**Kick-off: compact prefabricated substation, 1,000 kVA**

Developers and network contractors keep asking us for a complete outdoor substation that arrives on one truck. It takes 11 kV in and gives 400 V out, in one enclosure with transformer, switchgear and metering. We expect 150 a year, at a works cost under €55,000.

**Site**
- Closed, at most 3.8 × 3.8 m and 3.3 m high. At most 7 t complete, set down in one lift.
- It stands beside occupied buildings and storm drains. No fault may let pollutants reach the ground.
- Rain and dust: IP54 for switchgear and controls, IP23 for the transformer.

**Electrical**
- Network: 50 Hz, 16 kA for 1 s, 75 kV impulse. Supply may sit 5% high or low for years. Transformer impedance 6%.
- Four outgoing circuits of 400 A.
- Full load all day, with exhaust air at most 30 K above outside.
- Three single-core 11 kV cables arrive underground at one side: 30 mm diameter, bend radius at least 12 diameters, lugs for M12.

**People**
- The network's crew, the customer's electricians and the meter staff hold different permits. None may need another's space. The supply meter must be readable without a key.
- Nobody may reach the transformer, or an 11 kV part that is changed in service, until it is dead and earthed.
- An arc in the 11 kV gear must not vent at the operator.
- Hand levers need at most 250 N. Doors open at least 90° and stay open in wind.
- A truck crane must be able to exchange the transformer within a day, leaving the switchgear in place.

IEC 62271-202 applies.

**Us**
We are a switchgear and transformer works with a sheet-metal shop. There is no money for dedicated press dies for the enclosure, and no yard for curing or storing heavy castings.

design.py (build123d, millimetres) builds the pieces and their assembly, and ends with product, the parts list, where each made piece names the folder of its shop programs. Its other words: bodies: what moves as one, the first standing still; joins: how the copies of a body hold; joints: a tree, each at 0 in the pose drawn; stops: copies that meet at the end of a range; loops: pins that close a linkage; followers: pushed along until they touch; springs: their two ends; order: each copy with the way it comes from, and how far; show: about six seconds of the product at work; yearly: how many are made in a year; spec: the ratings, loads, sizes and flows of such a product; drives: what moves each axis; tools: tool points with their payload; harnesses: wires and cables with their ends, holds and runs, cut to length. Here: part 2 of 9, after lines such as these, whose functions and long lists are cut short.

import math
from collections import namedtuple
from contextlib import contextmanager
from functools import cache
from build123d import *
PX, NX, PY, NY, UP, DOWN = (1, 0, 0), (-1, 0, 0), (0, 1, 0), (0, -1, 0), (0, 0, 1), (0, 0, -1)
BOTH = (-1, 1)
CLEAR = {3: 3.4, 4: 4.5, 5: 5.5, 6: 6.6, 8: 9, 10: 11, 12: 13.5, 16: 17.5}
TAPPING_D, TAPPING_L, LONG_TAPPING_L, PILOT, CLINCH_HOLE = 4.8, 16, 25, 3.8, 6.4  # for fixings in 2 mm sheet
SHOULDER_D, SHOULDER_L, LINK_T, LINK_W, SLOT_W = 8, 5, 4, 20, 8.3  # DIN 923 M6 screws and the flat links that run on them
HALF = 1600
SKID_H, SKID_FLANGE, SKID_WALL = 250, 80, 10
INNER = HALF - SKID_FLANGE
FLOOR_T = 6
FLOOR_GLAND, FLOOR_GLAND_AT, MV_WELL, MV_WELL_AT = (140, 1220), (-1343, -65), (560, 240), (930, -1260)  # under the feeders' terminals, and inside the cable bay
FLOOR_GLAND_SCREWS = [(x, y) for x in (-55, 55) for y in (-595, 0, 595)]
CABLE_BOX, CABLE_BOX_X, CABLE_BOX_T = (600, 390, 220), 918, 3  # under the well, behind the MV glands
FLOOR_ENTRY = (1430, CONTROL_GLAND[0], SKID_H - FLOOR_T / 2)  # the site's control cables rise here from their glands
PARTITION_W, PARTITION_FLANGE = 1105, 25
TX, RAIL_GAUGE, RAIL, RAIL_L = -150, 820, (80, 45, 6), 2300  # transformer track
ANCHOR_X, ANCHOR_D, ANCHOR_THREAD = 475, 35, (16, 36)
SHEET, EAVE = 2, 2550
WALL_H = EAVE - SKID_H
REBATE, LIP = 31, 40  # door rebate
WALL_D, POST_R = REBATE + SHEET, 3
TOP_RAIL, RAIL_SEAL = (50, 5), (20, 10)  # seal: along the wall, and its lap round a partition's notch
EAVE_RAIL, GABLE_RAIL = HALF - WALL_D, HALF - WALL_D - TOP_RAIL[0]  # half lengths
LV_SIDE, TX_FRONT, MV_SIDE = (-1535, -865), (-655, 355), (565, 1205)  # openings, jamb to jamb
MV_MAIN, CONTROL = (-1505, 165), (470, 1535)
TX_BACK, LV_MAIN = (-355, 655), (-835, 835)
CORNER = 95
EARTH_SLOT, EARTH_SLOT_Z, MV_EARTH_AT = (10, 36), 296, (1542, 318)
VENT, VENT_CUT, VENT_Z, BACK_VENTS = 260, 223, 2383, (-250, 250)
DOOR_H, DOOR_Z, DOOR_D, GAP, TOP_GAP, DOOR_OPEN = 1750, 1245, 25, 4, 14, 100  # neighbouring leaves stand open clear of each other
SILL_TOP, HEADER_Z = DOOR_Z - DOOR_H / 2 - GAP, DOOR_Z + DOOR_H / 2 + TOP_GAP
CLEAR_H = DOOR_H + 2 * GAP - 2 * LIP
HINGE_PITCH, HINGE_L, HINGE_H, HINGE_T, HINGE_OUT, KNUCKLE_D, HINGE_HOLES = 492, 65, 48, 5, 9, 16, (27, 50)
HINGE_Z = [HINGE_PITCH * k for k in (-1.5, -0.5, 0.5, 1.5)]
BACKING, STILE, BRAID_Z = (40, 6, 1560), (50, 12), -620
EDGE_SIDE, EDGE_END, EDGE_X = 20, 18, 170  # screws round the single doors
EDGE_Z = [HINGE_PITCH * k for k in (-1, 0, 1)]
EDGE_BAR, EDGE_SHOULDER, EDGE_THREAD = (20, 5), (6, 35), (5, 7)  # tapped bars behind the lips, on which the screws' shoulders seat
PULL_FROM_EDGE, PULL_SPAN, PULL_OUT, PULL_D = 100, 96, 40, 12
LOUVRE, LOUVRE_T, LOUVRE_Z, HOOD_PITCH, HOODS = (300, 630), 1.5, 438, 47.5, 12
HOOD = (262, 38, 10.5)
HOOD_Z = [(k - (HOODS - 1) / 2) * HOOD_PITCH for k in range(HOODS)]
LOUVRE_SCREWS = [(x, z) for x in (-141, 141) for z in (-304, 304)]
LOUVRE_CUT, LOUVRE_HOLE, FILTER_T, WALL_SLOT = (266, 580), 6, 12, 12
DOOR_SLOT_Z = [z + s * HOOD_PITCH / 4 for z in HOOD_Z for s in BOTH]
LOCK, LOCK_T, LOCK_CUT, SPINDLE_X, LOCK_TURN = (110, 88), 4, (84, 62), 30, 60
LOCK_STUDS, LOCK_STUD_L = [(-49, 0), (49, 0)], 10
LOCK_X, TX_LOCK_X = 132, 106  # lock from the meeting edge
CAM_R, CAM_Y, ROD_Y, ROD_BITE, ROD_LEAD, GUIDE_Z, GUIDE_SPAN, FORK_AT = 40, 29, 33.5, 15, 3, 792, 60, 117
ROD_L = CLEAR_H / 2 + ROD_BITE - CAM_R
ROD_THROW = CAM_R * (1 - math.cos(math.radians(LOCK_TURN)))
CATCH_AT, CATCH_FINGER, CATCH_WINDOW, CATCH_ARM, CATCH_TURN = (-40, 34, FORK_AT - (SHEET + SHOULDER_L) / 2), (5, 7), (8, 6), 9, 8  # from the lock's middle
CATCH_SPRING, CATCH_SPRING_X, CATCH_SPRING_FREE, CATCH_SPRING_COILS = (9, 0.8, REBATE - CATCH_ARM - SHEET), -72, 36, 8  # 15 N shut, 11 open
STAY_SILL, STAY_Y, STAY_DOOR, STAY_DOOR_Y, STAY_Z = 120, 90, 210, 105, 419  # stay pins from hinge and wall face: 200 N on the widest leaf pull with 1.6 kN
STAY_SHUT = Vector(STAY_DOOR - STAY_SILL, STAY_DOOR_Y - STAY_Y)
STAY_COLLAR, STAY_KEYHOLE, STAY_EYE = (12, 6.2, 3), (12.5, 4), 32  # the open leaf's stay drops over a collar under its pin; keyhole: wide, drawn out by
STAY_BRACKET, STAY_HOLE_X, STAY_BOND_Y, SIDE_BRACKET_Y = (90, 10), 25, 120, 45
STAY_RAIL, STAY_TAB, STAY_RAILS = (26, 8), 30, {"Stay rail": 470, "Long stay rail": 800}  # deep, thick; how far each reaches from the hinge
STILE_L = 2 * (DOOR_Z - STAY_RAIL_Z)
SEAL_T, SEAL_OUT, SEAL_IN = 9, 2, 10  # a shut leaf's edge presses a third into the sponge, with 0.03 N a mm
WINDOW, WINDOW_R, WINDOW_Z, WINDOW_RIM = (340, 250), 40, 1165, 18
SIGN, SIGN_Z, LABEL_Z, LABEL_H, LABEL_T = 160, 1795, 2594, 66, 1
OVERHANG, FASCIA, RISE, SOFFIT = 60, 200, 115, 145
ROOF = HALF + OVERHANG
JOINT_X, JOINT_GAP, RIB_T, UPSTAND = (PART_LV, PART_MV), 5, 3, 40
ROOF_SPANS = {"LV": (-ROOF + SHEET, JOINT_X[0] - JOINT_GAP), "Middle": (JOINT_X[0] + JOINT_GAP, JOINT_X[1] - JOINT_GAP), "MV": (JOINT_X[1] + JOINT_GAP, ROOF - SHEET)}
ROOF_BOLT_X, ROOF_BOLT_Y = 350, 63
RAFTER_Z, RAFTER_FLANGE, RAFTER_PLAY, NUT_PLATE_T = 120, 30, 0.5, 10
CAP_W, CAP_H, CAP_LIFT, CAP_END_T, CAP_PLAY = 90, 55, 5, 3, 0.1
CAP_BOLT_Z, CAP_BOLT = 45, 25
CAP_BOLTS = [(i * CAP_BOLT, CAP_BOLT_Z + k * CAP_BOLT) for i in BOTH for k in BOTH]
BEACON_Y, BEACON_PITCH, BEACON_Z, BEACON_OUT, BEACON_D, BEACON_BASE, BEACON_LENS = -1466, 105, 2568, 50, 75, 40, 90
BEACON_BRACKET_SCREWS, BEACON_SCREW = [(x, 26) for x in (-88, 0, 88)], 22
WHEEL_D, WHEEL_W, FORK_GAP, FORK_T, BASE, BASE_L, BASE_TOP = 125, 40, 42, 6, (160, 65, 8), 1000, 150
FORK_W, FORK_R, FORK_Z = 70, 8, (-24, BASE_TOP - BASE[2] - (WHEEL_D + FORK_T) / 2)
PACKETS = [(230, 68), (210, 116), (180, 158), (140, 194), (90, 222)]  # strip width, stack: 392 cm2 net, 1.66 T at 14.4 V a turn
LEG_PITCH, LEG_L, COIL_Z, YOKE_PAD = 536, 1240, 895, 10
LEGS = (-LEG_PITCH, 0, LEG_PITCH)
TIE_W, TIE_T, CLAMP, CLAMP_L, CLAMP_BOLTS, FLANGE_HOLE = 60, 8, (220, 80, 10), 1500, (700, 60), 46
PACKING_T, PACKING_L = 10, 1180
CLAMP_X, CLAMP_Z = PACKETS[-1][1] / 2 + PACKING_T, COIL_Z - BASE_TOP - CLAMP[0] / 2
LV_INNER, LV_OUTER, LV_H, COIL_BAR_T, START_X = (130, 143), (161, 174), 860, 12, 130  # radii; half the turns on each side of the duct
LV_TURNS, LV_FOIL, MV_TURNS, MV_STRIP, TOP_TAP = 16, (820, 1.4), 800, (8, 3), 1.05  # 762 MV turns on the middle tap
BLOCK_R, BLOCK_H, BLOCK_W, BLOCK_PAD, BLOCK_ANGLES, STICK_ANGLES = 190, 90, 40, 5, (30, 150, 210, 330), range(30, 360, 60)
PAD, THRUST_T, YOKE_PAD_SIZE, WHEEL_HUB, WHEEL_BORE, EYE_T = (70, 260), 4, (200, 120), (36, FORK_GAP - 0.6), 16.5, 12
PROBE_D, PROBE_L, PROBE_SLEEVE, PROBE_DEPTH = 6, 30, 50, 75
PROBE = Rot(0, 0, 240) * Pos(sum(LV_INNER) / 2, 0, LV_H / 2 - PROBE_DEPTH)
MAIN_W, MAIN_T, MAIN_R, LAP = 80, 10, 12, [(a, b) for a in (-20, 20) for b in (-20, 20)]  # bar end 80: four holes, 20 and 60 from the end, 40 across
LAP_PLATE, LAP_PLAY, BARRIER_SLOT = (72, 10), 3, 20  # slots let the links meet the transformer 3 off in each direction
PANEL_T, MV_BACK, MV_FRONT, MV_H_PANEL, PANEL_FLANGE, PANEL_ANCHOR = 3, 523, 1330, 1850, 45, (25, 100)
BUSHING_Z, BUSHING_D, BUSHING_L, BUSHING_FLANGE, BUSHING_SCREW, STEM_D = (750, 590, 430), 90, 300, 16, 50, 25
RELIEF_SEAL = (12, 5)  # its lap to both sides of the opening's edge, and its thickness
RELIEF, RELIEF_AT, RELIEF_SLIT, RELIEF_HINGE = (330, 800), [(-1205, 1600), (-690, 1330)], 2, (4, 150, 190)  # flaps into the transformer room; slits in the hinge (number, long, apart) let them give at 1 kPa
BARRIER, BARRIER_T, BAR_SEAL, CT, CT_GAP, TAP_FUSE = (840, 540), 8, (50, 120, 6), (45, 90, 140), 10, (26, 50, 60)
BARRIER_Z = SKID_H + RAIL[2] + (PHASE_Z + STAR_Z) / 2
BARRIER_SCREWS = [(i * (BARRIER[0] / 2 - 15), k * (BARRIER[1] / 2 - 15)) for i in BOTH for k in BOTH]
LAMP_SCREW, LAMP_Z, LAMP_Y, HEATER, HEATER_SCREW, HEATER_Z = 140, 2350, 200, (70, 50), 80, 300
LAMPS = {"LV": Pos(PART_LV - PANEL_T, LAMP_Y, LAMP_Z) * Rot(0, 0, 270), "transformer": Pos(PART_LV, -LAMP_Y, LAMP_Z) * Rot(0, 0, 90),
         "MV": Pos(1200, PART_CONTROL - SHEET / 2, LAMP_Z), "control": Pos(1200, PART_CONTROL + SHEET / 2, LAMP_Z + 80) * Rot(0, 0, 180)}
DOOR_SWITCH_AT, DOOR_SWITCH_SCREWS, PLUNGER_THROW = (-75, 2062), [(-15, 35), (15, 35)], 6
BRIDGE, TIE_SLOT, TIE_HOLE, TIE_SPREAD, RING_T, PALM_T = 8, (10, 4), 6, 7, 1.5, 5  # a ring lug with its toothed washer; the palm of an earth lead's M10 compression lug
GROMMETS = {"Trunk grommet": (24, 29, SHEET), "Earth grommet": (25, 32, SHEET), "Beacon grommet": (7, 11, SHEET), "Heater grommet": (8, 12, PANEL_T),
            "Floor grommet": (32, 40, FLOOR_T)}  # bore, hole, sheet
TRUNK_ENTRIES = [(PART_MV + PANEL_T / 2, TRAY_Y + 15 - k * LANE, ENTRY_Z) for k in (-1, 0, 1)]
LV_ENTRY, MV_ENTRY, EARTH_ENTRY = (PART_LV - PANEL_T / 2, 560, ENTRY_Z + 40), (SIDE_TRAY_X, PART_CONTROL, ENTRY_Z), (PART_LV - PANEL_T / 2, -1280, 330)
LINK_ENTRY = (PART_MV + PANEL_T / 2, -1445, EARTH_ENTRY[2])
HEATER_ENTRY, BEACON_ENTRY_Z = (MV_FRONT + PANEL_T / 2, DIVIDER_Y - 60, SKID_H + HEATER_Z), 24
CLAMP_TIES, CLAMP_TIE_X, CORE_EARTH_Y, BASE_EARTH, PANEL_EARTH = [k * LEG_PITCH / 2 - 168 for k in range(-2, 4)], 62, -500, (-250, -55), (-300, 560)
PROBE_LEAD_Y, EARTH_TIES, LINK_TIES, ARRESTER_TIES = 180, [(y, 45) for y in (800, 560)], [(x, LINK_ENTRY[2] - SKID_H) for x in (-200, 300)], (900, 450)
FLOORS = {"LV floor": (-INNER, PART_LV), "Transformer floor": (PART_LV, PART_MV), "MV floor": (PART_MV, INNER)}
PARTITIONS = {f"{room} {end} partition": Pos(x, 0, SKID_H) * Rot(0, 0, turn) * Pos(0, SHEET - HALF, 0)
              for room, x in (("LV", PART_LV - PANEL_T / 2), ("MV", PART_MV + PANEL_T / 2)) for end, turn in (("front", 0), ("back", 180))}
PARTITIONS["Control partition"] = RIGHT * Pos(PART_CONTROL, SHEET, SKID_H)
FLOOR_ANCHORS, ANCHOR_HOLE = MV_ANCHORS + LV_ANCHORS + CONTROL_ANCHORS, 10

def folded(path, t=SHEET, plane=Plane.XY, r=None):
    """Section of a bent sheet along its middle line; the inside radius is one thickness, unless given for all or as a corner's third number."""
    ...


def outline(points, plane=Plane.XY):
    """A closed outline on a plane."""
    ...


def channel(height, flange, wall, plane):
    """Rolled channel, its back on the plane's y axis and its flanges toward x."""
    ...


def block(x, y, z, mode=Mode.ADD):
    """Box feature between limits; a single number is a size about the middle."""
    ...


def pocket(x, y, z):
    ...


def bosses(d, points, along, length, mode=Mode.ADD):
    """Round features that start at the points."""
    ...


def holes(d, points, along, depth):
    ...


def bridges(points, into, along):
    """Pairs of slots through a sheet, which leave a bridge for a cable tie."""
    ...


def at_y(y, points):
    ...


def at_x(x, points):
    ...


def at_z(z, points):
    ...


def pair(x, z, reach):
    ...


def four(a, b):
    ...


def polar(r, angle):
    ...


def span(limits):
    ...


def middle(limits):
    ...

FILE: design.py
def floor_plate(name):
    """One field of the floor about its middle, with the anchor holes and cable openings that fall in it."""
    x = FLOORS[name]
    inside = lambda p: x[0] < p[0] < x[1]
    with BuildPart() as part:
        block(span(x), 2 * INNER, (-FLOOR_T, 0))
        with Locations((-middle(x), 0, 0)):
            if anchors := [p for p in FLOOR_ANCHORS if inside(p)]:
                holes(8, at_z(0, anchors), DOWN, FLOOR_T)
            if inside(FLOOR_ENTRY):
                holes(GROMMETS["Floor grommet"][1], at_z(0, [FLOOR_ENTRY[:2]]), DOWN, FLOOR_T)
            if inside(MV_WELL_AT):
                with Locations(MV_WELL_AT):
                    pocket(*MV_WELL, 3 * FLOOR_T)
            if inside(FLOOR_GLAND_AT):
                with Locations(FLOOR_GLAND_AT):
                    pocket(FLOOR_GLAND[0] - 60, FLOOR_GLAND[1] - 60, 3 * FLOOR_T)
                    holes(6, at_z(0, FLOOR_GLAND_SCREWS), DOWN, FLOOR_T)
    return part.part


@cache
def make_lv_floor():
    return floor_plate("LV floor")


@cache
def make_transformer_floor():
    return floor_plate("Transformer floor")


@cache
def make_mv_floor():
    return floor_plate("MV floor")


@cache
def make_cable_box():
    """It has no drain, and its corners are welded tight, so that it keeps what falls in."""
    (width, length, depth), t = CABLE_BOX, CABLE_BOX_T
    x, y, z = (width - t) / 2, length - t / 2, t / 2 - depth
    with BuildPart() as part:
        extrude(folded([(-x, 0), (-x, z), (x, z), (x, 0)], t, Plane.XZ), amount=2 * t - length)
        extrude(folded([(0, z), (y, z), (y, 0)], t, Plane.YZ), amount=width / 2 - 2 * t, both=True)
        block(width - 2 * t - 1, (length - t, length), (2 * t - depth, 0))
        with Locations(*[(s * x, 0, 0) for s in BOTH]):
            block(t, (0, length - t), (2 * t - depth, 0))
    return part.part


@cache
def make_transformer_rail():
    with BuildPart() as part:
        extrude(channel(*RAIL, Plane.ZX), amount=RAIL_L / 2, both=True)
    return part.part


# ======================================================================== walls
def jamb(edge, out):
    """Middle line of a post's edge from its free end: a plain return, or a rebate with a lip toward the opening."""
    m = SHEET / 2
    return [(out * LIP, REBATE + m), (-out * m, REBATE + m), (-out * m, m)] if edge else [(-out * m, WALL_D), (-out * m, m)]


def jamb_holes(edge, out):
    """Hinge holes in the face and screw holes in the lip of a jamb on x = 0."""
    z = DOOR_Z - SKID_H
    if "hinges" in edge:
        holes(CLEAR[6], [(-out * (x - GAP / 2), 0, z + h) for x in HINGE_HOLES for h in HINGE_Z], PY, SHEET)
    if "screws" in edge:
        holes(CLEAR[6], [(out * (GAP + EDGE_SIDE), REBATE, z + h) for h in EDGE_Z], PY, SHEET)


def post(width, left, right):
    with BuildPart() as part:
        extrude(folded(jamb(left, -1) + [(width + x, y) for x, y in jamb(right, 1)[::-1]], r=POST_R), amount=WALL_H)
        jamb_holes(left, -1)
        with Locations((width, 0, 0)):
            jamb_holes(right, 1)
    return part.part


def corner_post(before, left, after, right):
    """The corner lies on the z axis; one leg runs toward -x, the other toward +y."""
    with BuildPart() as part:
        extrude(folded([(x - before, y) for x, y in jamb(left, -1)] + [(-SHEET / 2, SHEET / 2)] + [(-y, after + x) for x, y in jamb(right, 1)[::-1]], r=POST_R), amount=WALL_H)
        with Locations((-before, 0, 0)):
            jamb_holes(left, -1)
        with Locations(Location((0, after, 0), (0, 0, 90))):
            jamb_holes(right, 1)
    return part.part


@cache
def make_mv_corner_post():
    return corner_post(HALF - MV_SIDE[1], "hinges screws", HALF + MV_MAIN[0], "hinges")


@cache
def make_control_corner_post():
    return corner_post(HALF - CONTROL[1], "hinges", CORNER, "")


@cache
def make_back_corner_post():
    return corner_post(CORNER, "", CORNER, "")


@cache
def make_lv_corner_post():
    return corner_post(CORNER, "", HALF + LV_SIDE[0], "screws")


@cache
def make_lv_door_post():
    return post(TX_FRONT[0] - LV_SIDE[1], "hinges screws", "hinges")


@cache
def make_mv_door_post():
    return post(MV_SIDE[0] - TX_FRONT[1], "hinges", "screws")


@cache
def make_gable_mullion():
    return post(CONTROL[0] - MV_MAIN[1], "hinges", "hinges")


@cache
def make_control_back_wall():
    return post(TX_BACK[0] + HALF - CORNER, "", "panel")


@cache
def make_lv_back_wall():
    return post(HALF - CORNER - TX_BACK[1], "panel", "")


@cache
def make_louvred_wall():
    """Behind the transformer. Its filters are changed from outside, where the slots bar a finger"""
    m = SHEET / 2
    with BuildPart() as part:
        extrude(folded([(m, REBATE - POST_R), (m, m), (span(TX_BACK) - m, m), (span(TX_BACK) - m, REBATE - POST_R)], r=POST_R), amount=WALL_H)
        with BuildSketch(Plane.XZ), Locations(*[(span(TX_BACK) / 2 + x, -SKID_H) for x in BACK_VENTS]):
            with Locations((0, VENT_Z)):
                Rectangle(VENT_CUT, VENT_CUT)
            with Locations(*[(0, DOOR_Z + s * LOUVRE_Z) for s in BOTH]):
                with GridLocations(0, 2 * WALL_SLOT, 1, LOUVRE_CUT[1] // (2 * WALL_SLOT)):
                    Rectangle(LOUVRE_CUT[0], WALL_SLOT)
                with Locations(*LOUVRE_SCREWS):
                    Circle(PILOT / 2)
        extrude(amount=-SHEET, mode=Mode.SUBTRACT)
    return part.part


@cache
def make_lv_left_wall():
    return post(LV_MAIN[0] + HALF - CORNER, "", "hinges")


@cache
def make_lv_right_wall():
    return post(HALF - CORNER - LV_MAIN[1], "hinges", "")


def transom(opening, up, screwed=False, vents=(), earth_slots=False):
    """Header (up 1) or sill (up -1) between two posts; the edge of the opening lies on z = 0."""
    half, m = span(opening) / 2, SHEET / 2
    height, gap = (EAVE - HEADER_Z, TOP_GAP) if up > 0 else (SILL_TOP - SKID_H, GAP)
    lip, deep = LIP + gap - GAP, REBATE - POST_R
    path = [(REBATE + m, -lip), (REBATE + m, m), (m, m), (m, height - m), (deep, height - m)]
    with BuildPart() as part:
        extrude(folded([(y, up * z) for y, z in path], plane=Plane.YZ), amount=half, both=True)
        for s in BOTH:  # room for the lips of the posts, and reliefs for the end flanges
            pocket((s * (half - LIP), s * half), (deep, WALL_D), (-up * lip, up * 2 * SHEET))
            pocket((s * (half - 2 * SHEET), s * half), (0, 2 * SHEET), (0, up * height))
        ends = [(m - half, deep), (m - half, m), (half - m, m), (half - m, deep)]
        extrude(folded(ends, plane=Plane.XY.offset(up * 2 * SHEET)), amount=up * (height - 4 * SHEET))
        if screwed:
            holes(CLEAR[6], [(s * EDGE_X, REBATE, -up * (gap + EDGE_END)) for s in BOTH], PY, SHEET)
        for x in vents:
            with Locations((x, 0, VENT_Z - HEADER_Z)):
                pocket(VENT_CUT, 3 * SHEET, VENT_CUT)
        if earth_slots:
            with Locations(*[(s * RAIL_GAUGE / 2, 0, EARTH_SLOT_Z - SILL_TOP) for s in BOTH]):
                pocket(EARTH_SLOT[0], 3 * SHEET, EARTH_SLOT[1])
    return part.part


@cache
def make_lv_side_header():
    return transom(LV_SIDE, 1, screwed=True)


@cache
def make_lv_side_sill():
    return transom(LV_SIDE, -1, screwed=True)


@cache
def make_mv_side_header():
    return transom(MV_SIDE, 1, screwed=True)


@cache
def make_mv_side_sill():
    return transom(MV_SIDE, -1, screwed=True)


@cache
def make_front_header():
    x, z = DOOR_SWITCH_AT
    with BuildPart() as part:
        add(transom(TX_FRONT, 1, vents=[0]))
        with Locations((x - middle(TX_FRONT), REBATE, z - HEADER_Z)):
            holes(PILOT, at_y(0, DOOR_SWITCH_SCREWS), PY, SHEET)
    return part.part


@cache
def make_front_sill():
    return transom(TX_FRONT, -1, earth_slots=True)


@cache
def make_wide_header():
    return transom(MV_MAIN, 1)


@cache
def make_wide_sill():
    return transom(MV_MAIN, -1)


@cache
def make_control_header():
    return transom(CONTROL, 1)


@cache
def make_control_sill():
    return transom(CONTROL, -1)


def top_rail(half, bolts=()):
    """Angle behind the wall heads; its heel lies on the x axis."""
    leg, t = TOP_RAIL
    with BuildPart() as part:
        extrude(outline([(0, 0), (leg, 0), (leg, -t), (t, -t), (t, -leg), (0, -leg)], Plane.YZ), amount=half, both=True)
        if bolts:
            holes(12, [(x, ROOF_BOLT_Y - WALL_D, 0) for x in bolts], DOWN, t)
    return part.part


@cache
def make_front_top_rail():
    return top_rail(EAVE_RAIL, [middle(x) + s * ROOF_BOLT_X for x in ROOF_SPANS.values() for s in BOTH])


@cache
def make_back_top_rail():
    return top_rail(EAVE_RAIL, [-middle(ROOF_SPANS[name]) + s * ROOF_BOLT_X for name in ("LV", "MV") for s in BOTH])


@cache
def make_gable_top_rail():
    return top_rail(GABLE_RAIL)


def partition(name, side, entries=(), grommet="Trunk grommet", lamps=()):
    """Runs in from the wall skin at y = 0, notched for the top rail; entries and lamps are places in the station."""
    m, home = SHEET / 2, PARTITIONS[name].inverse()
    through = lambda places: [(-m, (home * at).position.Y, (home * at).position.Z) for at in places]
    with BuildPart() as part:
        extrude(folded([(0, 0), (0, PARTITION_W - m), (side * PARTITION_FLANGE, PARTITION_W - m)]), amount=WALL_H)
        pocket(2 * SHEET, (0, WALL_D + TOP_RAIL[0]), (WALL_H - TOP_RAIL[0] - 1, WALL_H))
        if entries:
            holes(GROMMETS[grommet][1], through(Pos(*p) for p in entries), PX, SHEET)
        if lamps:
            holes(PILOT, through(LAMPS[room] * Pos(s * LAMP_SCREW, 0, 0) for room in lamps for s in BOTH), PX, SHEET)
    return part.part


@cache
def make_lv_front_partition():
    with BuildPart() as part:
        add(partition("LV front partition", -1, [EARTH_ENTRY], "Earth grommet"))
        bridges(at_x(-SHEET / 2, EARTH_TIES), PX, PY)
    return part.part


@cache
def make_lv_back_partition():
    return partition("LV back partition", 1, [LV_ENTRY])


@cache
def make_mv_front_partition():
    """An arc's pressure bends the flap behind its bay open, and the gas expands into the transformer room, away from the operator."""
    with BuildPart() as part:
        add(partition("MV front partition", 1, [LINK_ENTRY], "Earth grommet"))
        with BuildSketch(Plane.YZ), Locations(*[(y + HALF - SHEET, z - SKID_H) for y, z in RELIEF_AT]):
            Rectangle(*RELIEF)
            with Locations((-RELIEF_SLIT, 0)):
                Rectangle(RELIEF[0], RELIEF[1] - 2 * RELIEF_SLIT, mode=Mode.SUBTRACT)
            with Locations(((RELIEF_SLIT - RELIEF[0]) / 2, 0)), GridLocations(0, RELIEF_HINGE[2], 1, RELIEF_HINGE[0]):
                Rectangle(RELIEF_SLIT, RELIEF_HINGE[1])
        extrude(amount=SHEET, both=True, mode=Mode.SUBTRACT)
    return part.part


@cache
def make_mv_back_partition():
    return partition("MV back partition", -1, TRUNK_ENTRIES)


@cache
def make_control_partition():
    return partition("Control partition", 1, [MV_ENTRY], lamps=["MV", "control"])


@cache
def make_relief_seal():
    """Covers the slits round a flap. It is stuck to the partition only, and the flap leaves it behind as it opens."""
    lap, t = RELIEF_SEAL
    with BuildPart() as part:
        block((0, t), RELIEF[0] + 2 * lap, RELIEF[1] + 2 * lap)
        pocket((0, t), RELIEF[0] - 2 * lap, RELIEF[1] - 2 * lap)
    return part.part


@cache
def make_rail_seal():
    """Shuts a partition's notch round the top rail; it is pushed up from below."""
    (length, lap), (leg, t) = RAIL_SEAL, TOP_RAIL
    with BuildPart() as part:
        block(length, (SHEET, SHEET + WALL_D + leg + lap), (-leg - 1 - lap, 0))
        pocket(length, (WALL_D, WALL_D + t), (-leg, 0))
        pocket(length, (WALL_D, WALL_D + leg), (-t, 0))
    return part.part


def middle_partition(t):
    """Its face to the transformer lies on x = 0, its flanges point away from it."""
    w = HALF - SHEET - PARTITION_W - t / 2
    extrude(folded([(-PARTITION_FLANGE, -w), (-t / 2, -w), (-t / 2, w), (-PARTITION_FLANGE, w)], t), amount=WALL_H)


@cache
def make_bushing_partition():
    with BuildPart() as part:
        middle_partition(PANEL_T)
        with Locations(*[(0, 0, z - SKID_H) for z in BUSHING_Z]):
            holes(BUSHING_D + 6, [(0, 0, 0)], NX, PANEL_T)
            holes(6, at_x(0, four(BUSHING_SCREW, BUSHING_SCREW)), NX, PANEL_T)
    return part.part


@cache
def make_busbar_partition():
    with BuildPart() as part:
        middle_partition(PANEL_T)
        holes(5, [(0, y + reach, LAMP_Z - SKID_H) for y, reach in four(LAMP_Y, LAMP_SCREW)], NX, PANEL_T)
        with Locations((0, 0, BARRIER_Z - SKID_H)):
            pocket(3 * PANEL_T, BARRIER[0] - 60, BARRIER[1] - 60)
            holes(6, at_x(0, BARRIER_SCREWS), NX, PANEL_T)
    return part.part


# ======================================================================== roof
def roof_sheet(name, capped):
    """One slope with its fascia and soffit, drilled for a cap at the given ends; the foot of the fascia lies on the x axis."""
    half, m = span(ROOF_SPANS[name]) / 2, SHEET / 2
    with BuildPart() as part:
        extrude(folded([(SOFFIT, m), (m, m), (m, FASCIA - m), (ROOF - 0.1, FASCIA + RISE - m)], plane=Plane.YZ), amount=half, both=True)
        holes(CLEAR[10], [(s * ROOF_BOLT_X, OVERHANG + ROOF_BOLT_Y, 0) for s in BOTH], UP, SHEET)
        holes(CLEAR[10], [(s * (half + JOINT_GAP + x), 0, z) for s in capped for x, z in CAP_BOLTS if x < 0], PY, SHEET)
    return part.part


@cache
def make_lv_front_roof_sheet():
    return roof_sheet("LV", [1])


@cache
def make_lv_back_roof_sheet():
    return roof_sheet("LV", [-1])


@cache
def make_middle_roof_sheet():
    return roof_sheet("Middle", BOTH)


@cache
def make_mv_front_roof_sheet():
    return roof_sheet("MV", [-1])


@cache
def make_mv_back_roof_sheet():
    return roof_sheet("MV", [1])


@cache
def make_right_gable():
    """Half a gable, from the ridge on x = 0, with its soffit between those of the roof sheets."""
    m, reach = SHEET / 2, ROOF - SOFFIT - 1
    with BuildPart() as part:
        extrude(outline([(0, 10), (reach + SHEET, 10), (reach + SHEET, 0), (ROOF, 0), (ROOF, FASCIA), (0, FASCIA + RISE)], Plane.XZ), amount=-SHEET)
        extrude(folded([(m, 20), (m, m), (SOFFIT, m)], plane=Plane.YZ), amount=reach)
    return part.part


@cache
def make_left_gable():
    with BuildPart() as part:
        mirror(make_right_gable(), about=Plane.YZ)
    return part.part


@cache
def make_roof_rib():
    """Closes a section at its joint and stands up under the cap."""
    with BuildPart() as part:
        extrude(outline([(-ROOF, 0), (ROOF, 0), (ROOF, FASCIA + UPSTAND), (0, FASCIA + RISE + UPSTAND), (-ROOF, FASCIA + UPSTAND)], Plane.YZ), amount=RIB_T / 2, both=True)
        holes(20, [(-RIB_T / 2, s * ROOF / 2, FASCIA + RISE / 2 + UPSTAND / 2 - 4) for s in BOTH], PX, RIB_T)  # for shackles
    return part.part


def nut_bar(reach):
    with BuildPart() as part:
        block(2 * reach + 30, 36, (0, NUT_PLATE_T))
        holes(10, [(s * reach, 0, 0) for s in BOTH], UP, NUT_PLATE_T)
    return part.part


@cache
def make_nut_plate():
    return nut_bar(CAP_BOLT)


@cache
def make_nut_strip():
    return nut_bar(ROOF_BOLT_X)


@cache
def make_rafter():
    """Spans from fascia to fascia under both slopes; its lower edge is flanged."""
    reach, top, m = ROOF - SHEET - RAFTER_PLAY, FASCIA - SHEET, RIB_T / 2
    with BuildPart() as part:
        extrude(outline([(-reach, RAFTER_Z + 10), (reach, RAFTER_Z + 10), (reach, top), (0, top + RISE), (-reach, top)], Plane.YZ), amount=m, both=True)
        fillet(part.edges().filter_by(Axis.X).group_by(Axis.Z)[1], 2 * SHEET)
        extrude(folded([(0, RAFTER_Z + 20), (0, RAFTER_Z + m), (RAFTER_FLANGE, RAFTER_Z + m)], RIB_T, Plane.XZ), amount=reach, both=True)
    return part.part


@cache
def make_roof_cap():
    """Lies along y with its back on z = 0; the ends are cut plumb."""
    w, length = (CAP_W - SHEET) / 2, math.hypot(ROOF, RISE)
    lean = CAP_H * RISE / ROOF
    with BuildPart() as part:
        extrude(folded([(-w, CAP_LIFT - CAP_H), (-w, -SHEET / 2), (w, -SHEET / 2), (w, CAP_LIFT - CAP_H)], plane=Plane.XZ.offset(10)), amount=-length - 10)
        extrude(outline([(0, 0), (length - CAP_PLAY, 0), (length - CAP_PLAY - lean, -CAP_H), (-lean, -CAP_H)], Plane.YZ), amount=CAP_W, both=True, mode=Mode.INTERSECT)
    return part.part


@cache
def make_cap_end():
    with BuildPart() as part:
        block(CAP_W, (-CAP_END_T, 0), (0, FASCIA + CAP_H))
        fillet(part.edges().filter_by(Axis.Y), 4)
        holes(CLEAR[10], at_y(0, CAP_BOLTS), NY, CAP_END_T)
    return part.part


@cache
def make_beacon_bracket():
    m = SHEET / 2
    with BuildPart() as part:
        extrude(folded([(-m, 45), (-m, -m), (-BEACON_OUT - 25, -m)], plane=Plane.YZ), amount=98, both=True)
        holes(CLEAR[5], at_y(0, BEACON_BRACKET_SCREWS), NY, SHEET)
        with Locations(*[(s * BEACON_PITCH / 2, -BEACON_OUT, 0) for s in BOTH]):
            holes(CLEAR[5], [(s * BEACON_SCREW, 0, 0) for s in BOTH], DOWN, SHEET)
        holes(18, at_y(0, pair(0, BEACON_ENTRY_Z, BEACON_PITCH / 2)), NY, SHEET)  # behind the beacons
    return part.part


@cache
def make_beacon_gable():
    """The half gable that carries the beacons."""
    with BuildPart() as part:
        add(make_left_gable())
        with Locations((BEACON_Y, 0, BEACON_Z - EAVE)):
            holes(PILOT, at_y(0, BEACON_BRACKET_SCREWS), PY, SHEET)
            holes(GROMMETS["Beacon grommet"][1], at_y(0, pair(0, BEACON_ENTRY_Z, BEACON_PITCH / 2)), PY, SHEET)
    return part.part


@cache
def make_beacon_base():
    with BuildPart() as part:
        bosses(BEACON_D - 3, [(0, 0, 0)], UP, BEACON_BASE)
        fillet(part.edges().sort_by(Axis.Z)[0], 5)
        holes(5, [(s * BEACON_SCREW, 0, 0) for s in BOTH], UP, 14)
    return part.part


@cache
def make_beacon_lens():
    with BuildPart() as part:
        Cone(BEACON_D / 2, BEACON_D / 2 - 2, BEACON_LENS, align=(Align.CENTER, Align.CENTER, Align.MIN))
        fillet(part.edges().sort_by(Axis.Z)[-1], 14)
    return part.part


@cache
def make_fan_case():
    """Exhaust fan: slatted grille outside the wall (y < 0), tube and motor inside."""
    with BuildPart() as part:
        with BuildSketch(Plane.XZ):
            RectangleRounded(VENT, VENT, 6)
        extrude(amount=8)
        block(VENT_CUT - 1, (0, 30), VENT_CUT - 1)
        bosses(212, [(0, 30, 0)], PY, 80)
        pocket(VENT_CUT - 7, (-2, 27), VENT_CUT - 7)
        holes(206, [(0, 27, 0)], PY, 83)
        with Locations(*[Location((0, -5, 12 * k), (40, 0, 0)) for k in range(-8, 9)]):
            pocket(VENT_CUT - 7, 16, 5)
        block(208, (105, 110), 12)
        block(12, (105, 110), 208)
        bosses(80, [(0, 82, 0)], PY, 28)
        holes(10.1, [(0, 82, 0)], PY, 22)
        barb = [(SHEET, VENT_CUT / 2 - 0.5), (SHEET, VENT_CUT / 2 + 0.8), (SHEET + 6, VENT_CUT / 2 - 0.5)]
        for turn in range(0, 360, 90):
            extrude(outline(barb, Plane.YZ.rotated((0, turn, 0))), amount=40, both=True)
    return part.part


@cache
def make_fan_rotor():
    with BuildPart() as part:
        bosses(80, [(0, 42, 0)], PY, 39.5)
        bosses(10, [(0, 81.5, 0)], PY, 22)
        with Locations(*[Rot(0, 72 * k, 0) * Location((68, 61, 0), (30, 0, 0)) for k in range(5)]):
            Box(62, 2, 44)
    return part.part


def label(width, height):
    with BuildPart() as part:
        with BuildSketch(Plane.XZ):
            RectangleRounded(width, height, 2)
        extrude(amount=LABEL_T)
    return part.part


@cache
def make_danger_sign():
    return label(SIGN, SIGN)


@cache
def make_room_label():
    return label(280, LABEL_H)


@cache
def make_long_room_label():
    return label(430, LABEL_H)


@cache
def make_window_label():
    return label(95, 28)


@cache
def make_earth_label():
    return label(56, 80)


@cache
def make_small_earth_label():
    return label(56, 46)


# ======================================================================== doors
def leaf_width(opening, leaves):
    return (span(opening) - (leaves + 1) * GAP) / leaves


def edge_screws(width):
    return [(s * (width / 2 - EDGE_SIDE), z) for s in BOTH for z in EDGE_Z] + four(EDGE_X, DOOR_H / 2 - EDGE_END)


def leaf(width, hinged, lock=None, louvres=(), window=False, pulls=()):
    """Folded pan about the middle of its face; hinged is -1 for the left edge, 1 for the right. One with pull handles is screwed shut."""
    m, slot = SHEET / 2, (LOUVRE_CUT[0] - WALL_SLOT) / 2
    pan = lambda size: [(m - size / 2, DOOR_D), (m - size / 2, m), (size / 2 - m, m), (size / 2 - m, DOOR_D)]
    with BuildPart() as part:
        extrude(folded(pan(width)), amount=DOOR_H / 2 - 2 * SHEET, both=True)
        extrude(folded([(y, z) for z, y in pan(DOOR_H)], plane=Plane.YZ), amount=width / 2 - 2 * SHEET, both=True)
        holes(CLEAR[6], [(hinged * ((width + GAP) / 2 - x), 0, z) for x in HINGE_HOLES for z in HINGE_Z], PY, SHEET)
        if lock:
            with Locations((lock - width / 2, 0, 0)):
                pocket(LOCK_CUT[0], 3 * SHEET, LOCK_CUT[1])
                holes(CLEAR[5], at_y(0, LOCK_STUDS), PY, SHEET)
        if louvres:
            with Locations(*[(x, 0, s * LOUVRE_Z) for x in louvres for s in BOTH]):
                with GridLocations(slot + WALL_SLOT, 0, 2, 1), Locations(*[(0, 0, z) for z in DOOR_SLOT_Z]):  # with the louvre off, they still bar a finger
                    pocket(slot, 3 * SHEET, WALL_SLOT)
                holes(LOUVRE_HOLE, at_y(0, LOUVRE_SCREWS), PY, SHEET)
        if window:
            extrude(window_outline(8, Plane.XZ.shift_origin((0, 0, WINDOW_Z - DOOR_Z))), amount=-SHEET, mode=Mode.SUBTRACT)
        if pulls:
            holes(CLEAR[6], at_y(0, edge_screws(width)), PY, SHEET)
            holes(CLEAR[5], [(k * (width / 2 - PULL_FROM_EDGE), 0, s * PULL_SPAN / 2) for k in pulls for s in BOTH], PY, SHEET)
    return part.part


@cache
def make_lv_side_door():
    return leaf(leaf_width(LV_SIDE, 1), 1, pulls=[-1])


@cache
def make_mv_side_door():
    return leaf(leaf_width(MV_SIDE, 1), 1, pulls=[-1])


@cache
def make_louvred_door():
    return leaf(leaf_width(TX_FRONT, 2), -1, louvres=[0])


@cache
def make_louvred_lock_door():
    return leaf(leaf_width(TX_FRONT, 2), 1, TX_LOCK_X, louvres=[0])


@cache
def make_wide_door():
    return leaf(leaf_width(MV_MAIN, 2), -1)


@cache
def make_wide_lock_door():
    return leaf(leaf_width(MV_MAIN, 2), 1, LOCK_X)


@cache
def make_window_door():
    return leaf(leaf_width(CONTROL, 2), -1, window=True)


@cache
def make_control_lock_door():
    return leaf(leaf_width(CONTROL, 2), 1, LOCK_X)


@cache
def make_hinge_backing_bar():
    width, thick, length = BACKING
    with BuildPart() as part:
        block(width, (0, thick), length)
        holes(6, [(x - middle(HINGE_HOLES), 0, z) for x in HINGE_HOLES for z in HINGE_Z], PY, thick)
    return part.part


@cache
def make_hinge_stile():
    """Takes a leaf's hinge screws, and keeps the open leaf from twisting about its stay."""
    width, thick = STILE
    with BuildPart() as part:
        block(width, (0, thick), STILE_L)
        holes(6, [(x - middle(HINGE_HOLES), 0, z) for x in HINGE_HOLES for z in HINGE_Z] + [(0, 0, BRAID_Z)], PY, thick)
        holes(CLEAR[8], [(middle(HINGE_HOLES) - GAP / 2 - EDGE_SIDE, 0, z) for z in EDGE_Z], PY, thick)  # the edge screws pass here
    return part.part


def edge_bar(places):
    """Takes the edge screws of a door or the hatch."""
    width, thick = EDGE_BAR
    with BuildPart() as part:
        block(width, (0, thick), 2 * places[-1] + width)
        holes(5, [(0, 0, z) for z in places], PY, thick)
    return part.part


@cache
def make_jamb_nut_bar():
    return edge_bar(EDGE_Z)


@cache
def make_transom_nut_bar():
    return edge_bar([-EDGE_X, EDGE_X])


def hinge_wing(side, knuckles):
    """One wing with its knuckles about the z axis; it lies on the wall at y = HINGE_OUT."""
    face = (HINGE_OUT - HINGE_T, HINGE_OUT)
    with BuildSketch(Plane.XZ.offset(-HINGE_OUT)) as wing:
        with Locations((side * (HINGE_L + HINGE_OUT) / 2, 0)):
            Rectangle(HINGE_L - HINGE_OUT, HINGE_H)
        fillet(wing.vertices().group_by(Axis.X)[-1 if side > 0 else 0], 12)
    extrude(wing.sketch, amount=HINGE_T)
    for z in knuckles:
        bosses(KNUCKLE_D, [(0, 0, z[0])], UP, span(z))
        block((0, side * HINGE_OUT), face, z)
    holes(CLEAR[6], [(side * x, face[0], 0) for x in HINGE_HOLES], PY, HINGE_T)


@cache
def make_hinge_frame_wing():
    with BuildPart() as part:
        hinge_wing(-1, [(-HINGE_H / 2, -HINGE_H / 4), (HINGE_H / 4, HINGE_H / 2)])
        Cylinder(4, HINGE_H)
    return part.part


@cache
def make_hinge_door_wing():
    with BuildPart() as part:
        hinge_wing(1, [(-HINGE_H / 4, HINGE_H / 4 - 0.2)])
        Cylinder(4.05, HINGE_H, mode=Mode.SUBTRACT)
    return part.part


@cache
def make_meeting_strip():
    """Welded inside the free edge (x = 0) of the second leaf; the locking leaf shuts on it."""
    with BuildPart() as part:
        extrude(folded([(-1.5 * SHEET, 6), (-1.5 * SHEET, REBATE + SHEET / 2), (25, REBATE + SHEET / 2)]), amount=CLEAR_H / 2 - GAP, both=True)
    return part.part


@cache
def make_meeting_seal():
    with BuildPart() as part:
        block((GAP - SEAL_OUT, GAP + SEAL_IN), (-SEAL_T, 0), CLEAR_H - 2 * GAP)
    return part.part


@cache
def door_seal(opening):
    width = span(opening) - 2 * GAP
    with BuildPart() as part:
        with BuildSketch(Plane.XZ):
            Rectangle(width + 2 * SEAL_OUT, DOOR_H + 2 * SEAL_OUT)
            Rectangle(width - 2 * SEAL_IN, DOOR_H - 2 * SEAL_IN, mode=Mode.SUBTRACT)
        extrude(amount=SEAL_T)
    return part.part


@cache
def make_louvre():
    """Twelve pressed hoods, open downward; the back of the plate lies on y = 0."""
    length, width, high = HOOD
    with BuildPart(mode=Mode.PRIVATE) as hood:
        extrude(outline([(0, -width / 2), (0, width / 2), (-high, -width / 2)], Plane.YZ), amount=length / 2, both=True)
        extrude(outline([(-length / 2, 0), (length / 2, 0), (length / 2 - high, -high), (high - length / 2, -high)]), amount=width, both=True, mode=Mode.INTERSECT)
    with BuildPart() as part:
        block(LOUVRE[0], (-LOUVRE_T, 0), LOUVRE[1])
        with Locations(*[(0, -LOUVRE_T, z) for z in HOOD_Z]):
            add(hood.part)
        with Locations(*[(0, 0, z) for z in HOOD_Z]):
            add(hood.part, mode=Mode.SUBTRACT)
        holes(LOUVRE_HOLE, at_y(0, LOUVRE_SCREWS), NY, LOUVRE_T)
    return part.part


@cache
def air_filter(hole):
    """Fleece between meshes in a frame."""
    with BuildPart() as part:
        block(LOUVRE[0], (0, FILTER_T), LOUVRE[1])
        for y in ((0, 2), (FILTER_T - 2, FILTER_T)):
            pocket(LOUVRE_CUT[0], y, LOUVRE_CUT[1])
        holes(hole, at_y(0, LOUVRE_SCREWS), PY, FILTER_T)
    return part.part


def window_outline(inset, plane):
    with BuildSketch(plane) as section:
        RectangleRounded(WINDOW[0] - 2 * inset, WINDOW[1] - 2 * inset, WINDOW_R - inset)
    return section.sketch


@cache
def make_window_gasket():
    """Glazing rubber: one groove grips the door skin, the other the pane."""
    with BuildPart() as part:
        extrude(window_outline(0, Plane.XZ), amount=5)
        extrude(window_outline(8, Plane.XZ), amount=-SHEET)
        extrude(window_outline(5, Plane.XZ.offset(-SHEET)), amount=-5)
        extrude(window_outline(WINDOW_RIM, Plane.XZ), amount=10, both=True, mode=Mode.SUBTRACT)
        extrude(window_outline(WINDOW_RIM - 5, Plane.XZ.offset(1)), amount=-4, mode=Mode.SUBTRACT)
    return part.part


@cache
def make_window_pane():
    with BuildPart() as part:
        extrude(window_outline(WINDOW_RIM - 5, Plane.XZ.offset(1)), amount=-4)
    return part.part

@cache
def make_pull_handle():
    z = PULL_SPAN / 2
    with BuildPart() as part:
        with BuildLine():
            FilletPolyline((0, 0, -z), (0, -PULL_OUT, -z), (0, -PULL_OUT, z), (0, 0, z), radius=16)
        with BuildSketch(Plane((0, 0, -z), z_dir=NY)):
            Circle(PULL_D / 2)
        sweep()
        holes(5, [(0, 0, s * z) for s in BOTH], NY, 14)
    return part.part


@cache
def make_lock_case():
    with BuildPart() as part:
        with BuildSketch(Plane.XZ):
            RectangleRounded(*LOCK, 3)
        extrude(amount=LOCK_T)
        block(LOCK_CUT[0] - 1, (0, 20), LOCK_CUT[1] - 1)
        pocket((-38, SPINDLE_X - 18), (-LOCK_T, 17), 54)  # finger well
        holes(16.1, [(SPINDLE_X, -LOCK_T, 0)], PY, 24)
        bosses(5, at_y(0, LOCK_STUDS), PY, LOCK_STUD_L)
    return part.part


@cache
def make_lock_handle():
    """Paddle and spindle about the y axis; a square drives the cam."""
    with BuildPart() as part:
        with BuildSketch(Plane.XZ.offset(LOCK_T + 3.5)):
            with Locations((-24, 0)):
                RectangleRounded(80, 44, 6)
        extrude(amount=4.5)
        bosses(30, [(0, -LOCK_T, 0)], NY, 8)
        bosses(16, [(0, -LOCK_T, 0)], PY, LOCK_T + CAM_Y)
        block(9, (CAM_Y, CAM_Y + LINK_T - 0.2), 9)
        holes(6, [(0, CAM_Y + LINK_T, 0)], NY, 14)
        holes(20, [(0, -LOCK_T - 8, 0)], PY, 5)
    return part.part


@cache
def make_key_barrel():
    with BuildPart() as part:
        bosses(20, [(0, -LOCK_T - 3, 0)], NY, 6)
        pocket(2, (-LOCK_T - 9, -LOCK_T - 5), 9)
    return part.part


@cache
def make_lock_cam():
    with BuildPart() as part:
        with BuildSketch(Plane.XZ):
            SlotCenterToCenter(2 * CAM_R, 24, rotation=90)
            Rectangle(9.1, 9.1, mode=Mode.SUBTRACT)
        extrude(amount=-LINK_T)
        holes(6, [(0, 0, s * CAM_R) for s in BOTH], PY, LINK_T)
    return part.part


@cache
def make_lock_rod():
    """The cam's pin runs in the cross slot; the bevelled tip draws the leaf in behind the lip of header or sill."""
    swing, tip, w = polar(CAM_R, LOCK_TURN)[1], ROD_L, LINK_W / 2
    with BuildPart() as part:
        with BuildSketch(Plane.XZ):
            Polygon((-w, 0), (w, 0), (w, tip - 5), (w - 5, tip), (5 - w, tip), (-w, tip - 5), align=None)
            with Locations((swing / 2, 0)):
                SlotCenterToCenter(swing, LINK_W)
                SlotCenterToCenter(swing, SLOT_W, mode=Mode.SUBTRACT)
            with Locations((0, CATCH_AT[2] - CAM_R + ROD_THROW)):  # for the catch, where a door has one
                Rectangle(*CATCH_WINDOW, mode=Mode.SUBTRACT)
        extrude(amount=-LINK_T)
        extrude(outline([(0, tip - ROD_LEAD), (ROD_LEAD, tip), (0, tip)], Plane.YZ), amount=w, both=True, mode=Mode.SUBTRACT)
    return part.part


@cache
def make_rod_guide():
    z, reach = GUIDE_SPAN / 2, ROD_Y + LINK_T + 4
    with BuildPart() as part:
        extrude(folded([(reach, -z), (SHEET / 2, -z), (SHEET / 2, z), (reach, z)], plane=Plane.YZ), amount=17, both=True)
        with Locations((0, ROD_Y + LINK_T / 2 - SHEET, 0)):
            pocket(LINK_W + 0.6, LINK_T + 0.6, 2 * GUIDE_SPAN)
    return part.part


@cache
def make_rod_bridge():
    """Held by the lock's nuts; its forks take the cam's side thrust off both rods."""
    reach = ROD_Y + LINK_T + 4
    with BuildPart() as part:
        extrude(folded([(reach, -FORK_AT), (SHEET / 2, -FORK_AT), (SHEET / 2, FORK_AT), (reach, FORK_AT)], plane=Plane.YZ), amount=LOCK[0] / 2 + 3, both=True)
        pocket(LOCK_CUT[0], 3 * SHEET, LOCK_CUT[1])
        holes(CLEAR[5], at_y(0, LOCK_STUDS), PY, SHEET)
        holes(6.2, [(CATCH_AT[0], CATCH_AT[1] - SHEET, FORK_AT - SHEET)], UP, 2 * SHEET)  # for the catch, where a door has one
        with Locations((SPINDLE_X, 0, 0)):
            pocket(LINK_W + 0.6, (ROD_Y - SHEET - 0.3, reach), 3 * FORK_AT)
    return part.part


@cache
def make_rod_catch():
    """The second leaf's meeting strip presses its tail. Unless both leaves are shut, its finger stands in the drawn rod, so the handle can't lock and give up the key"""
    (x, y, _), (width, length), tail = CATCH_AT, CATCH_FINGER, SEAL_IN + 2 - TX_LOCK_X
    tip, seat, end = ROD_Y + LINK_T + 1.5, REBATE - CATCH_ARM, SPINDLE_X + LINK_W / 2
    with BuildPart() as part:
        with BuildSketch():
            with Locations((-x, -y)):
                Polygon((tail, seat), (x + 6, seat), (x + 30, tip + length), (end, tip + length), (end, tip + length + 12), (x + 20, tip + length + 12), (x - 7, REBATE), (tail, REBATE), align=None)
                with Locations((SPINDLE_X, tip)):
                    Rectangle(width, length, align=(Align.CENTER, Align.MIN))
                with Locations((CATCH_SPRING_X, seat)):
                    Rectangle(width, CATCH_SPRING[2] - 4, align=(Align.CENTER, Align.MAX))
            Circle(LINK_W / 2)
            Circle(SLOT_W / 2, mode=Mode.SUBTRACT)
        extrude(amount=LINK_T / 2, both=True)
    return part.part


@cache
def make_catch_spring():
    outside, wire, fitted = CATCH_SPRING
    return sleeve(outside, outside - 2 * wire, fitted)


def stay_bracket(back):
    """Stands on the skid behind the sill's lip; tapped on both sides, it serves left and right leaves."""
    width, t = STAY_BRACKET
    y, z = back + t / 2, STAY_Z - SKID_H
    with BuildPart() as part:
        extrude(folded([(y, 0), (y, z - t / 2), (STAY_BOND_Y + 12, z - t / 2)], t, Plane.YZ, 2 * t), amount=width / 2, both=True)
        holes(6, [(s * STAY_HOLE_X, place, z) for s in BOTH for place in (STAY_Y, STAY_BOND_Y)], DOWN, t)
    return part.part


@cache
def make_stay_bracket():
    return stay_bracket(WALL_D)


@cache
def make_side_stay_bracket():
    """Stands back from a single door's nut bar and edge screws."""
    return stay_bracket(SIDE_BRACKET_Y)


def stay_rail(name):
    """On edge across the foot of a leaf, from the stile on; x counts from the hinge, and the tab carries the stay's pin."""
    (depth, t), start, reach, w = STAY_RAIL, middle(HINGE_HOLES) - STILE[0] / 2, STAY_RAILS[name], STAY_TAB / 2
    back, tip = SHEET + depth, STAY_DOOR_Y + LINK_W / 2
    with BuildPart() as part:
        extrude(outline([(start, SHEET), (reach, SHEET), (reach, back), (STAY_DOOR + w, back), (STAY_DOOR + w, tip), (STAY_DOOR - w, tip), (STAY_DOOR - w, back), (start, back)]), amount=t / 2, both=True)
        fillet(part.edges().filter_by(Axis.Z).filter_by_position(Axis.Y, back, tip), 6)
        holes(6, [(STAY_DOOR, STAY_DOOR_Y, -t / 2)], UP, t)
    return part.part


@cache
def make_stay_rail():
    return stay_rail("Stay rail")


@cache
def make_long_stay_rail():
    return stay_rail("Long stay rail")


@cache
def make_door_stay():
    """It rides on the collar of the leaf's pin. At the end of the slot its keyhole drops over the collar, and holds the leaf against the wind until it is lifted."""
    near, (width, play) = STAY_SHUT.length, STAY_KEYHOLE
    far = (Vector(STAY_DOOR, STAY_DOOR_Y + HINGE_OUT).rotate(Axis.Z, -DOOR_OPEN) - Vector(STAY_SILL, STAY_Y + HINGE_OUT)).length
    with BuildPart() as part:
        with BuildSketch():
            with Locations((far / 2, 0)):
                SlotCenterToCenter(far, LINK_W)
            with Locations((far - play / 2, 0)):
                SlotCenterToCenter(play, STAY_EYE)
                SlotCenterToCenter(play, width, mode=Mode.SUBTRACT)
            with Locations(((near + far) / 2, 0)):
                SlotCenterToCenter(far - near, SLOT_W, mode=Mode.SUBTRACT)
            Circle(SLOT_W / 2, mode=Mode.SUBTRACT)
        extrude(amount=LINK_T)
    return part.part


@cache
def make_stay_collar():
    return sleeve(*STAY_COLLAR)


# ======================================================================== transformer
def core_stack(strip):
    """Packets of mitred strip about one middle line; strip gives the outline for a half width."""
    with BuildPart() as part:
        for width, stack in PACKETS:
            extrude(outline(strip(width / 2), Plane.YZ), amount=stack / 2, both=True)
    return part.part


@cache
def make_core_yoke():
    return core_stack(lambda w: [(-LEG_PITCH - w, -w), (LEG_PITCH + w, -w), (LEG_PITCH - w, w), (w, w), (0, 0), (-w, w), (w - LEG_PITCH, w)])


@cache
def make_outer_core_leg():
    return core_stack(lambda w: [(w, -LEG_L / 2 - w), (w, LEG_L / 2 + w), (-w, LEG_L / 2 - w), (-w, w - LEG_L / 2)])


@cache
def make_middle_core_leg():
    return core_stack(lambda w: [(0, -LEG_L / 2), (w, w - LEG_L / 2), (w, LEG_L / 2 - w), (0, LEG_L / 2), (-w, LEG_L / 2 - w), (-w, w - LEG_L / 2)])


@cache
def make_tie_plate():
    with BuildPart() as part:
        block((-TIE_T, 0), TIE_W, 2 * CLAMP_Z + TIE_W)
        holes(12, [(0, 0, s * CLAMP_Z) for s in BOTH], NX, TIE_T)
    return part.part


@cache
def make_yoke_packing():
    """Lets the clamp press the whole yoke, and keeps clamp and tie plates off the laminations, so that only its strap earths the core."""
    with BuildPart() as part:
        block((-PACKING_T, 0), PACKING_L, PACKETS[-1][0])
        with Locations(*[(0, y, 0) for y in LEGS]):
            pocket((-TIE_T, 0), TIE_W + 2, PACKETS[-1][0])
    return part.part


def yoke_clamp(d, flange_holes):
    extrude(channel(*CLAMP, Plane.XZ), amount=CLAMP_L / 2, both=True)
    holes(CLEAR[16], at_x(0, four(*CLAMP_BOLTS)), PX, CLAMP[2])
    holes(CLEAR[12], [(0, y, 0) for y in LEGS], PX, CLAMP[2])
    holes(d, at_z(-CLAMP[0] / 2, flange_holes), UP, CLAMP[2])


@cache
def make_lower_yoke_clamp():
    with BuildPart() as part:
        yoke_clamp(CLEAR[16], [(FLANGE_HOLE, s * RAIL_GAUGE / 2) for s in BOTH])
    return part.part


@cache
def make_upper_yoke_clamp():
    x, y = polar(BLOCK_R, BLOCK_ANGLES[0])
    with BuildPart() as part:
        yoke_clamp(12, [(x - CLAMP_X, leg + s * y) for leg in LEGS for s in BOTH])
        holes(TIE_HOLE, [(CLAMP_TIE_X, place, CLAMP[0] / 2) for place in CLAMP_TIES], DOWN, CLAMP[2])
        holes(TIE_HOLE, [(CLAMP_TIE_X, leg + PROBE_LEAD_Y + s * TIE_SPREAD, -CLAMP[0] / 2) for leg in LEGS for s in BOTH], UP, CLAMP[2])
        holes(8, [(FLANGE_HOLE, CORE_EARTH_Y, CLAMP[0] / 2)], DOWN, CLAMP[2])
    return part.part


@cache
def make_transformer_base():
    with BuildPart() as part:
        extrude(channel(*BASE, Plane((0, 0, 0), x_dir=DOWN, z_dir=PX)), amount=BASE_L / 2, both=True)
        holes(CLEAR[16], [(s * x, 0, 0) for s in BOTH for x in (CLAMP_X + FLANGE_HOLE, ANCHOR_X)], DOWN, BASE[2])
        holes(10, [(*BASE_EARTH, 0)], DOWN, BASE[2])
    return part.part


@cache
def make_wheel_fork():
    x = (FORK_GAP + FORK_T) / 2
    with BuildPart() as part:
        extrude(folded([(-x, FORK_Z[0]), (-x, FORK_Z[1]), (x, FORK_Z[1]), (x, FORK_Z[0])], FORK_T, Plane.XZ, FORK_R), amount=FORK_W / 2, both=True)
        holes(WHEEL_BORE, [(-WHEEL_W, 0, 0)], PX, 2 * WHEEL_W)
    return part.part


@cache
def make_transformer_wheel():
    with BuildPart() as part:
        Cylinder(WHEEL_D / 2, WHEEL_W)
        chamfer(part.edges().filter_by(GeomType.CIRCLE), 3)
        Cylinder(WHEEL_HUB[0] / 2, WHEEL_HUB[1])
        Hole(WHEEL_BORE / 2)
    return part.part


@cache
def make_yoke_pad():
    with BuildPart() as part:
        block(*YOKE_PAD_SIZE, (0, YOKE_PAD))
    return part.part


@cache
def make_lifting_eye():
    with BuildPart() as part:
        block(EYE_T, 90, (0, 110))
        fillet(part.edges().filter_by(Axis.X).group_by(Axis.Z)[-1], 40)
        holes(40, [(-EYE_T / 2, 0, 65)], PX, EYE_T)
    return part.part


@cache
def make_lv_winding():
    """One foil: its first turns ride over the start bar, then it crosses the cooling duct at a slant."""
    over, build = START_X + COIL_BAR_T / 2, span(LV_INNER)
    with BuildPart() as part:
        with BuildSketch():
            Circle(LV_INNER[1])
            RectangleRounded(over + build, MAIN_W + 6 + 2 * build, 3 + build, align=(Align.MAX, Align.CENTER))
            Circle(LV_INNER[0], mode=Mode.SUBTRACT)
            RectangleRounded(over, MAIN_W + 6, 3, align=(Align.MAX, Align.CENTER), mode=Mode.SUBTRACT)
            with Locations((middle((LV_INNER[1], LV_OUTER[0])), 0)):
                Rectangle(LV_FOIL[1] + 0.4, 50, rotation=-30)
            add(flatted_ring(LV_OUTER, -1))
        extrude(amount=LV_H / 2, both=True)
        holes(PROBE_D + 0.2, [PROBE.position], UP, PROBE_DEPTH)  # a rod is wound in, and leaves the probe's pocket
    return part.part


def flatted_ring(radii, side):
    """Section of a winding with a flat where its ends come out."""
    with BuildSketch() as section:
        Circle(radii[1])
        with Locations((side * radii[1] / 2, 0)):
            Rectangle(radii[1], MAIN_W)
        Circle(radii[0], mode=Mode.SUBTRACT)
    return section.sketch


def lap_slots(plane):
    """The holes of a lap, long in the plane's x."""
    with BuildSketch(plane) as section, Locations(*LAP):
        SlotCenterToCenter(2 * LAP_PLAY, CLEAR[12])
    return section.sketch


@cache
def make_lap_plate():
    """Takes the four bolts of a main lap and spreads their force."""
    side, t = LAP_PLATE
    with BuildPart() as part:
        with BuildSketch(Plane.YZ):
            RectangleRounded(side, side, 8)
        extrude(amount=t)
        holes(12, at_x(0, LAP), PX, t)
    return part.part
